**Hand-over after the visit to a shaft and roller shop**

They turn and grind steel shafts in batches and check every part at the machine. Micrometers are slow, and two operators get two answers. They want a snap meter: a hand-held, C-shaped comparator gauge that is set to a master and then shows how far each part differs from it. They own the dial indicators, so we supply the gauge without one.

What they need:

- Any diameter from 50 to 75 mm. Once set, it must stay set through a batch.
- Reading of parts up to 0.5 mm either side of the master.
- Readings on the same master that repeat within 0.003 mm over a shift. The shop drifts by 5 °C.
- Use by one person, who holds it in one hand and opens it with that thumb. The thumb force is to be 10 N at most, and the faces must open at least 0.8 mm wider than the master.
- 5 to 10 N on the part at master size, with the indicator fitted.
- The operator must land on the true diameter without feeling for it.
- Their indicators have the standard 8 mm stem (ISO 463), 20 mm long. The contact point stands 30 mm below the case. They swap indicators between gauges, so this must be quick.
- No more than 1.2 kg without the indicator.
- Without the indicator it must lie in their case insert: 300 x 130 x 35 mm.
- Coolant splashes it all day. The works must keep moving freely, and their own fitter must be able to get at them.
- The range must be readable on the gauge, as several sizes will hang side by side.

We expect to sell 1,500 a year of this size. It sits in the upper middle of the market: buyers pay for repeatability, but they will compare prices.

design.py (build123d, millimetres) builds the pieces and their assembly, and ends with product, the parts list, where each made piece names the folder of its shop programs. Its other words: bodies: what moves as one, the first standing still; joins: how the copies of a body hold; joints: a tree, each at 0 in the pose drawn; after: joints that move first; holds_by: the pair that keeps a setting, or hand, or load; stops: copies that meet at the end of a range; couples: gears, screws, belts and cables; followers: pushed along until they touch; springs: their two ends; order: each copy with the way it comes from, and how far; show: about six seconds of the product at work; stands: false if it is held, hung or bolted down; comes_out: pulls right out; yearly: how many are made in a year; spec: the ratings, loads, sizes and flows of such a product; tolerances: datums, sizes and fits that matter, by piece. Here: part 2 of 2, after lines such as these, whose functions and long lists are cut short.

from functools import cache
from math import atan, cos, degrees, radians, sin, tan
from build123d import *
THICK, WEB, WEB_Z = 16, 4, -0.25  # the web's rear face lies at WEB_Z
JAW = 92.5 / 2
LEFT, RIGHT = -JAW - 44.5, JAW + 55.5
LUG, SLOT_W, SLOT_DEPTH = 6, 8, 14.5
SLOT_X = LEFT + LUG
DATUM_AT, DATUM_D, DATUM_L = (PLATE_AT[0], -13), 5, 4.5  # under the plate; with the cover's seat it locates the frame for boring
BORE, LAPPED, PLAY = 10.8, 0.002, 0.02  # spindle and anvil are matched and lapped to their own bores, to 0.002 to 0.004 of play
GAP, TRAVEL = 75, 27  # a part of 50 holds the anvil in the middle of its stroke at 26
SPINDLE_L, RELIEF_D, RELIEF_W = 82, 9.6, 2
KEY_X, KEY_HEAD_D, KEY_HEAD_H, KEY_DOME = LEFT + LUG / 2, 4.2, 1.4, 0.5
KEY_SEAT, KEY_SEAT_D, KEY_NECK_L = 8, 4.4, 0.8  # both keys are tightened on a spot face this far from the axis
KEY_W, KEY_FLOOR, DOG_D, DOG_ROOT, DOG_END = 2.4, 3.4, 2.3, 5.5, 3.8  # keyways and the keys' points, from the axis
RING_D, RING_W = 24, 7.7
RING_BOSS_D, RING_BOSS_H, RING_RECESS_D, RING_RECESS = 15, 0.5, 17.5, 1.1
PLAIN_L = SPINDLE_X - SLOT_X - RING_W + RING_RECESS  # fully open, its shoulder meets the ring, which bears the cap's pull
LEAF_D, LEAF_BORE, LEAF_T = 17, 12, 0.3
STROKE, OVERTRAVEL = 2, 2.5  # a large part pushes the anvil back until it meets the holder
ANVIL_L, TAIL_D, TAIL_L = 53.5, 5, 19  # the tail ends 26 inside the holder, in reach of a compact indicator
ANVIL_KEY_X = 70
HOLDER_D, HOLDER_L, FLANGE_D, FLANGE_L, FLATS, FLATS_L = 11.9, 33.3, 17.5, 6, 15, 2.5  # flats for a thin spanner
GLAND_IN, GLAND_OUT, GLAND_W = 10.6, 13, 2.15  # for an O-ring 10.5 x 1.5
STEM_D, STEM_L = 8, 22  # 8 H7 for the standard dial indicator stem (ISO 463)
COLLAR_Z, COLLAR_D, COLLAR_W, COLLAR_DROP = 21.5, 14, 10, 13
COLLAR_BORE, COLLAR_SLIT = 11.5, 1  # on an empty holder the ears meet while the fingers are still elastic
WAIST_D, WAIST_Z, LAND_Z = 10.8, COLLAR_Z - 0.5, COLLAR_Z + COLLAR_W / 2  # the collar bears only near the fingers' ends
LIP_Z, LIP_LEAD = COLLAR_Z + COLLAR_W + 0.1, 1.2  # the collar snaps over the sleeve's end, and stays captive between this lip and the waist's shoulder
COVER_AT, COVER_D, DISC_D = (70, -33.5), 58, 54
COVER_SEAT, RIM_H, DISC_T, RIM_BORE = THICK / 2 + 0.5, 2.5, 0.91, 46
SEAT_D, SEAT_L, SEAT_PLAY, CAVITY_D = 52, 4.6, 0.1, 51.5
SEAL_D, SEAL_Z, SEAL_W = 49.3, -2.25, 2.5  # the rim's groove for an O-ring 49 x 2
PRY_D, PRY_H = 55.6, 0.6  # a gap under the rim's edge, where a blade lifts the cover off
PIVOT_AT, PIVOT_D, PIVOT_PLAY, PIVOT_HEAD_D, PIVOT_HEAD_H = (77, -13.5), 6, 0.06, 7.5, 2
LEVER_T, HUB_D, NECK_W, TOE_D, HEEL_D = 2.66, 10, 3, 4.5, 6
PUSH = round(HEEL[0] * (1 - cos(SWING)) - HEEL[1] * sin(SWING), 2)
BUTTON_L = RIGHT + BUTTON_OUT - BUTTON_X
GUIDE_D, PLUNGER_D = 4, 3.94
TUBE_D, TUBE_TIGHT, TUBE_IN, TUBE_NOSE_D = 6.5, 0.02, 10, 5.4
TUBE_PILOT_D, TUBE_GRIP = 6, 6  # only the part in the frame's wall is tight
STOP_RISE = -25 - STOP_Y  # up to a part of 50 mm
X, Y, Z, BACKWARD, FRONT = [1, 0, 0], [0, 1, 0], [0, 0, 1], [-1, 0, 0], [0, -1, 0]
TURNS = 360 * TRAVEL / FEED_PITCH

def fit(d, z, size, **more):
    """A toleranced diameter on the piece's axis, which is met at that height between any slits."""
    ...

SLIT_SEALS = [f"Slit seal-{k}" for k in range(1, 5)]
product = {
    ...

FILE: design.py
    "order": [
        {"put": ["Frame-1"]},
        {"put": ["Guide tube-1"], "from": X, "travel": 12},
        {"group": "ring", "steps": [{"put": ["Feed ring-1"]}, {"put": ["Plate spring-1"], "from": X, "travel": 5}]},
        {"put": ["@ring"], "from": Z, "travel": 25},
        # After brazing, each tip is ground flush and square from its shank, and the shank is lapped to its own bore
        {"group": "spindle", "steps": [{"put": ["Spindle-1"]}, {"put": ["Carbide tip-1"], "from": X, "travel": 5}]},
        {"put": ["@spindle"], "path": [[SPINDLE_L - 0.5, 0, 0], [0, 0, 20]]},
        {"put": ["Key screw-1"], "from": Z, "travel": 8},
        {"put": ["Clamp cap-1"], "from": BACKWARD, "travel": 40},
        {"group": "anvil", "steps": [{"put": ["Anvil-1"]}, {"put": ["Carbide tip-2"], "from": BACKWARD, "travel": 5}]},
        {"put": ["@anvil"], "path": [[-70, 0, 0], [0, 0, 20]]},
        {"put": ["Anvil key-1"], "from": Z, "travel": 8},
        {"put": ["Button bellows-1"], "from": X, "travel": 10},
        {"put": ["Button-1"], "from": X, "travel": 30},
        {"put": ["Button clip-1"], "from": FRONT, "travel": 15},
        {"put": ["Lever-1"], "path": [[-3, 0, 0], [0, 0, -9], [0, -15, 0]]},
        {"put": ["Pivot screw-1"], "from": FRONT, "travel": 20},
        {"put": ["Measuring spring-1"], "from": X, "travel": 25},
        # The sealant is run into the slits around an 8 mm plug, which keeps the bore clear, and cures before the collar goes on
        {"group": "holder", "steps": [{"put": ["Indicator holder-1"]}, {"put": SLIT_SEALS, "from": X, "travel": 22},
                                      {"put": ["Holder seal-1"], "from": BACKWARD, "travel": 16}]},
        {"put": ["@holder"], "from": X, "travel": 22},
        {"put": ["Clamp collar-1"], "from": X, "travel": 15},
        {"put": ["Thumb screw-1"], "from": Y, "travel": 18},
        # The faces are now lapped as a pair, spindle locked, and proved with optical parallels: flat to 0.0003, parallel to 0.001
        {"put": ["Anvil bellows-1"], "from": BACKWARD, "travel": 15},
        {"group": "cover", "steps": [{"put": ["Cover rim-1"]}, {"put": ["Cover seal-1"], "from": Y, "travel": 6}]},
        {"put": ["@cover"], "from": FRONT, "travel": 8},
        {"put": ["Cover disc-1", "Range plate-1"], "from": FRONT, "travel": 5},
        {"put": ["Work stop-1"], "from": Z, "travel": 28},
        {"put": ["Stop screw-1"], "from": FRONT, "travel": 10},
    ],
    "spec": {
        "size": [270.8, None, 116],
        "grams": 920,
        "work": [{"drive": "button", "by": "finger", "out": "anvil", "travel": STROKE}],
        "loads": [{"on": "Carbide tip-1", "newtons": 10, "way": BACKWARD}],
    },
    "tolerances": {
        # Both guides are honed on one mandrel, in line within 0.003; each bore is air-gauged and gets the shank that laps in to its play
        "Frame": {"general": "ISO 2768-mK",
                  "datums": [[COVER_AT[0] + PRY_D / 2, COVER_AT[1], COVER_SEAT], [COVER_AT[0], COVER_AT[1] - SEAT_D / 2, COVER_SEAT - SEAT_L],
                             [DATUM_AT[0] + DATUM_D / 2, DATUM_AT[1], THICK / 2 - 2]],
                  "features": [*({"at": [x, 0, 0], "d": BORE, "size": [0, 0.004], "position": 0.05, "ra": 0.1} for x in (-JAW - 10, JAW + 10)),
                               {"at": [*COVER_AT, COVER_SEAT - SEAT_L], "d": SEAT_D, "size": "H7"},
                               {"at": [*DATUM_AT, THICK / 2 - 2], "d": DATUM_D, "size": "H7"},
                               {"at": [RIGHT - TUBE_GRIP / 2, COVER_AT[1], 0], "d": TUBE_D, "size": "H7"},
                               {"at": [RIGHT - GLAND_W / 2, 0, 0], "d": GLAND_OUT, "size": "H9", "ra": 1.6},
                               *({"at": [x, -RING_D / 2, 0], "place": 0.03} for x in (SLOT_X, SLOT_X + SLOT_W)),
                               *({"at": [x + KEY_HEAD_D / 2 - 0.2, KEY_SEAT, 0], "place": 0.05} for x in (KEY_X, ANVIL_KEY_X))]},
        "Spindle": {"features": [fit(BORE - LAPPED, -PLAIN_L / 2, [-0.002, 0.002], ra=0.1)]},
        "Anvil": {"features": [fit(BORE - LAPPED, ANVIL_L / 4, [-0.002, 0.002], ra=0.1)]},
        "Feed ring": {"datums": [[RING_BOSS_D / 2 - 1, 0, 0]],
                      "features": [{"at": [RING_D / 2 - 2, 0, RING_W], "place": 0.05}, {"at": [LEAF_D / 2, 0, RING_W - RING_RECESS], "place": 0.05}]},
        "Key screw": {"features": [fit(DOG_D, DOG_END - KEY_SEAT + 1, "h9")]},
        "Indicator holder": {"features": [fit(STEM_D, HOLDER_L - STEM_L / 2, "H7", ra=0.8), fit(COLLAR_BORE - PLAY, LAND_Z + 1, "h7"),
                                          fit(HOLDER_D, LIP_Z + 0.2, "h9"), fit(GLAND_IN, -GLAND_W / 2, "h9")]},
        "Clamp collar": {"features": [fit(COLLAR_BORE, COLLAR_W / 2, "H7")]},
        "Lever": {"features": [fit(PIVOT_D, LEVER_T / 2, "H8")]},
        "Pivot screw": {"features": [fit(PIVOT_D - PIVOT_PLAY, LEVER_T / 2, "h8")]},
        "Button": {"features": [fit(PLUNGER_D, BUTTON_L / 2, "h8")]},
        "Guide tube": {"features": [fit(TUBE_D + TUBE_TIGHT, 1 - TUBE_GRIP, [0, 0.02]), fit(GUIDE_D, 0, "H7")]},
        "Cover rim": {"features": [fit(SEAT_D - SEAT_PLAY, -0.5, "h9"), fit(SEAL_D, SEAL_Z, "h9")]},
    },
    "show": [
        {"move": {"lock": TURNS / 2}, "seconds": 1},
        {"move": {"feed": TURNS / 2}, "seconds": 1.5},
        {"move": {"stop screw": 90}, "seconds": 0.3},
        {"move": {"stop": STOP_RISE - TRAVEL / 4}, "seconds": 0.7},
        {"move": {"stop screw": 0}, "seconds": 0.3},
        {"move": {"button": PUSH}, "seconds": 0.6},
        {"move": {"button": 0}, "seconds": 0.6},
        {"move": {"button": PUSH}, "seconds": 0.6},
        {"move": {"button": 0}, "seconds": 0.6},
    ],
}
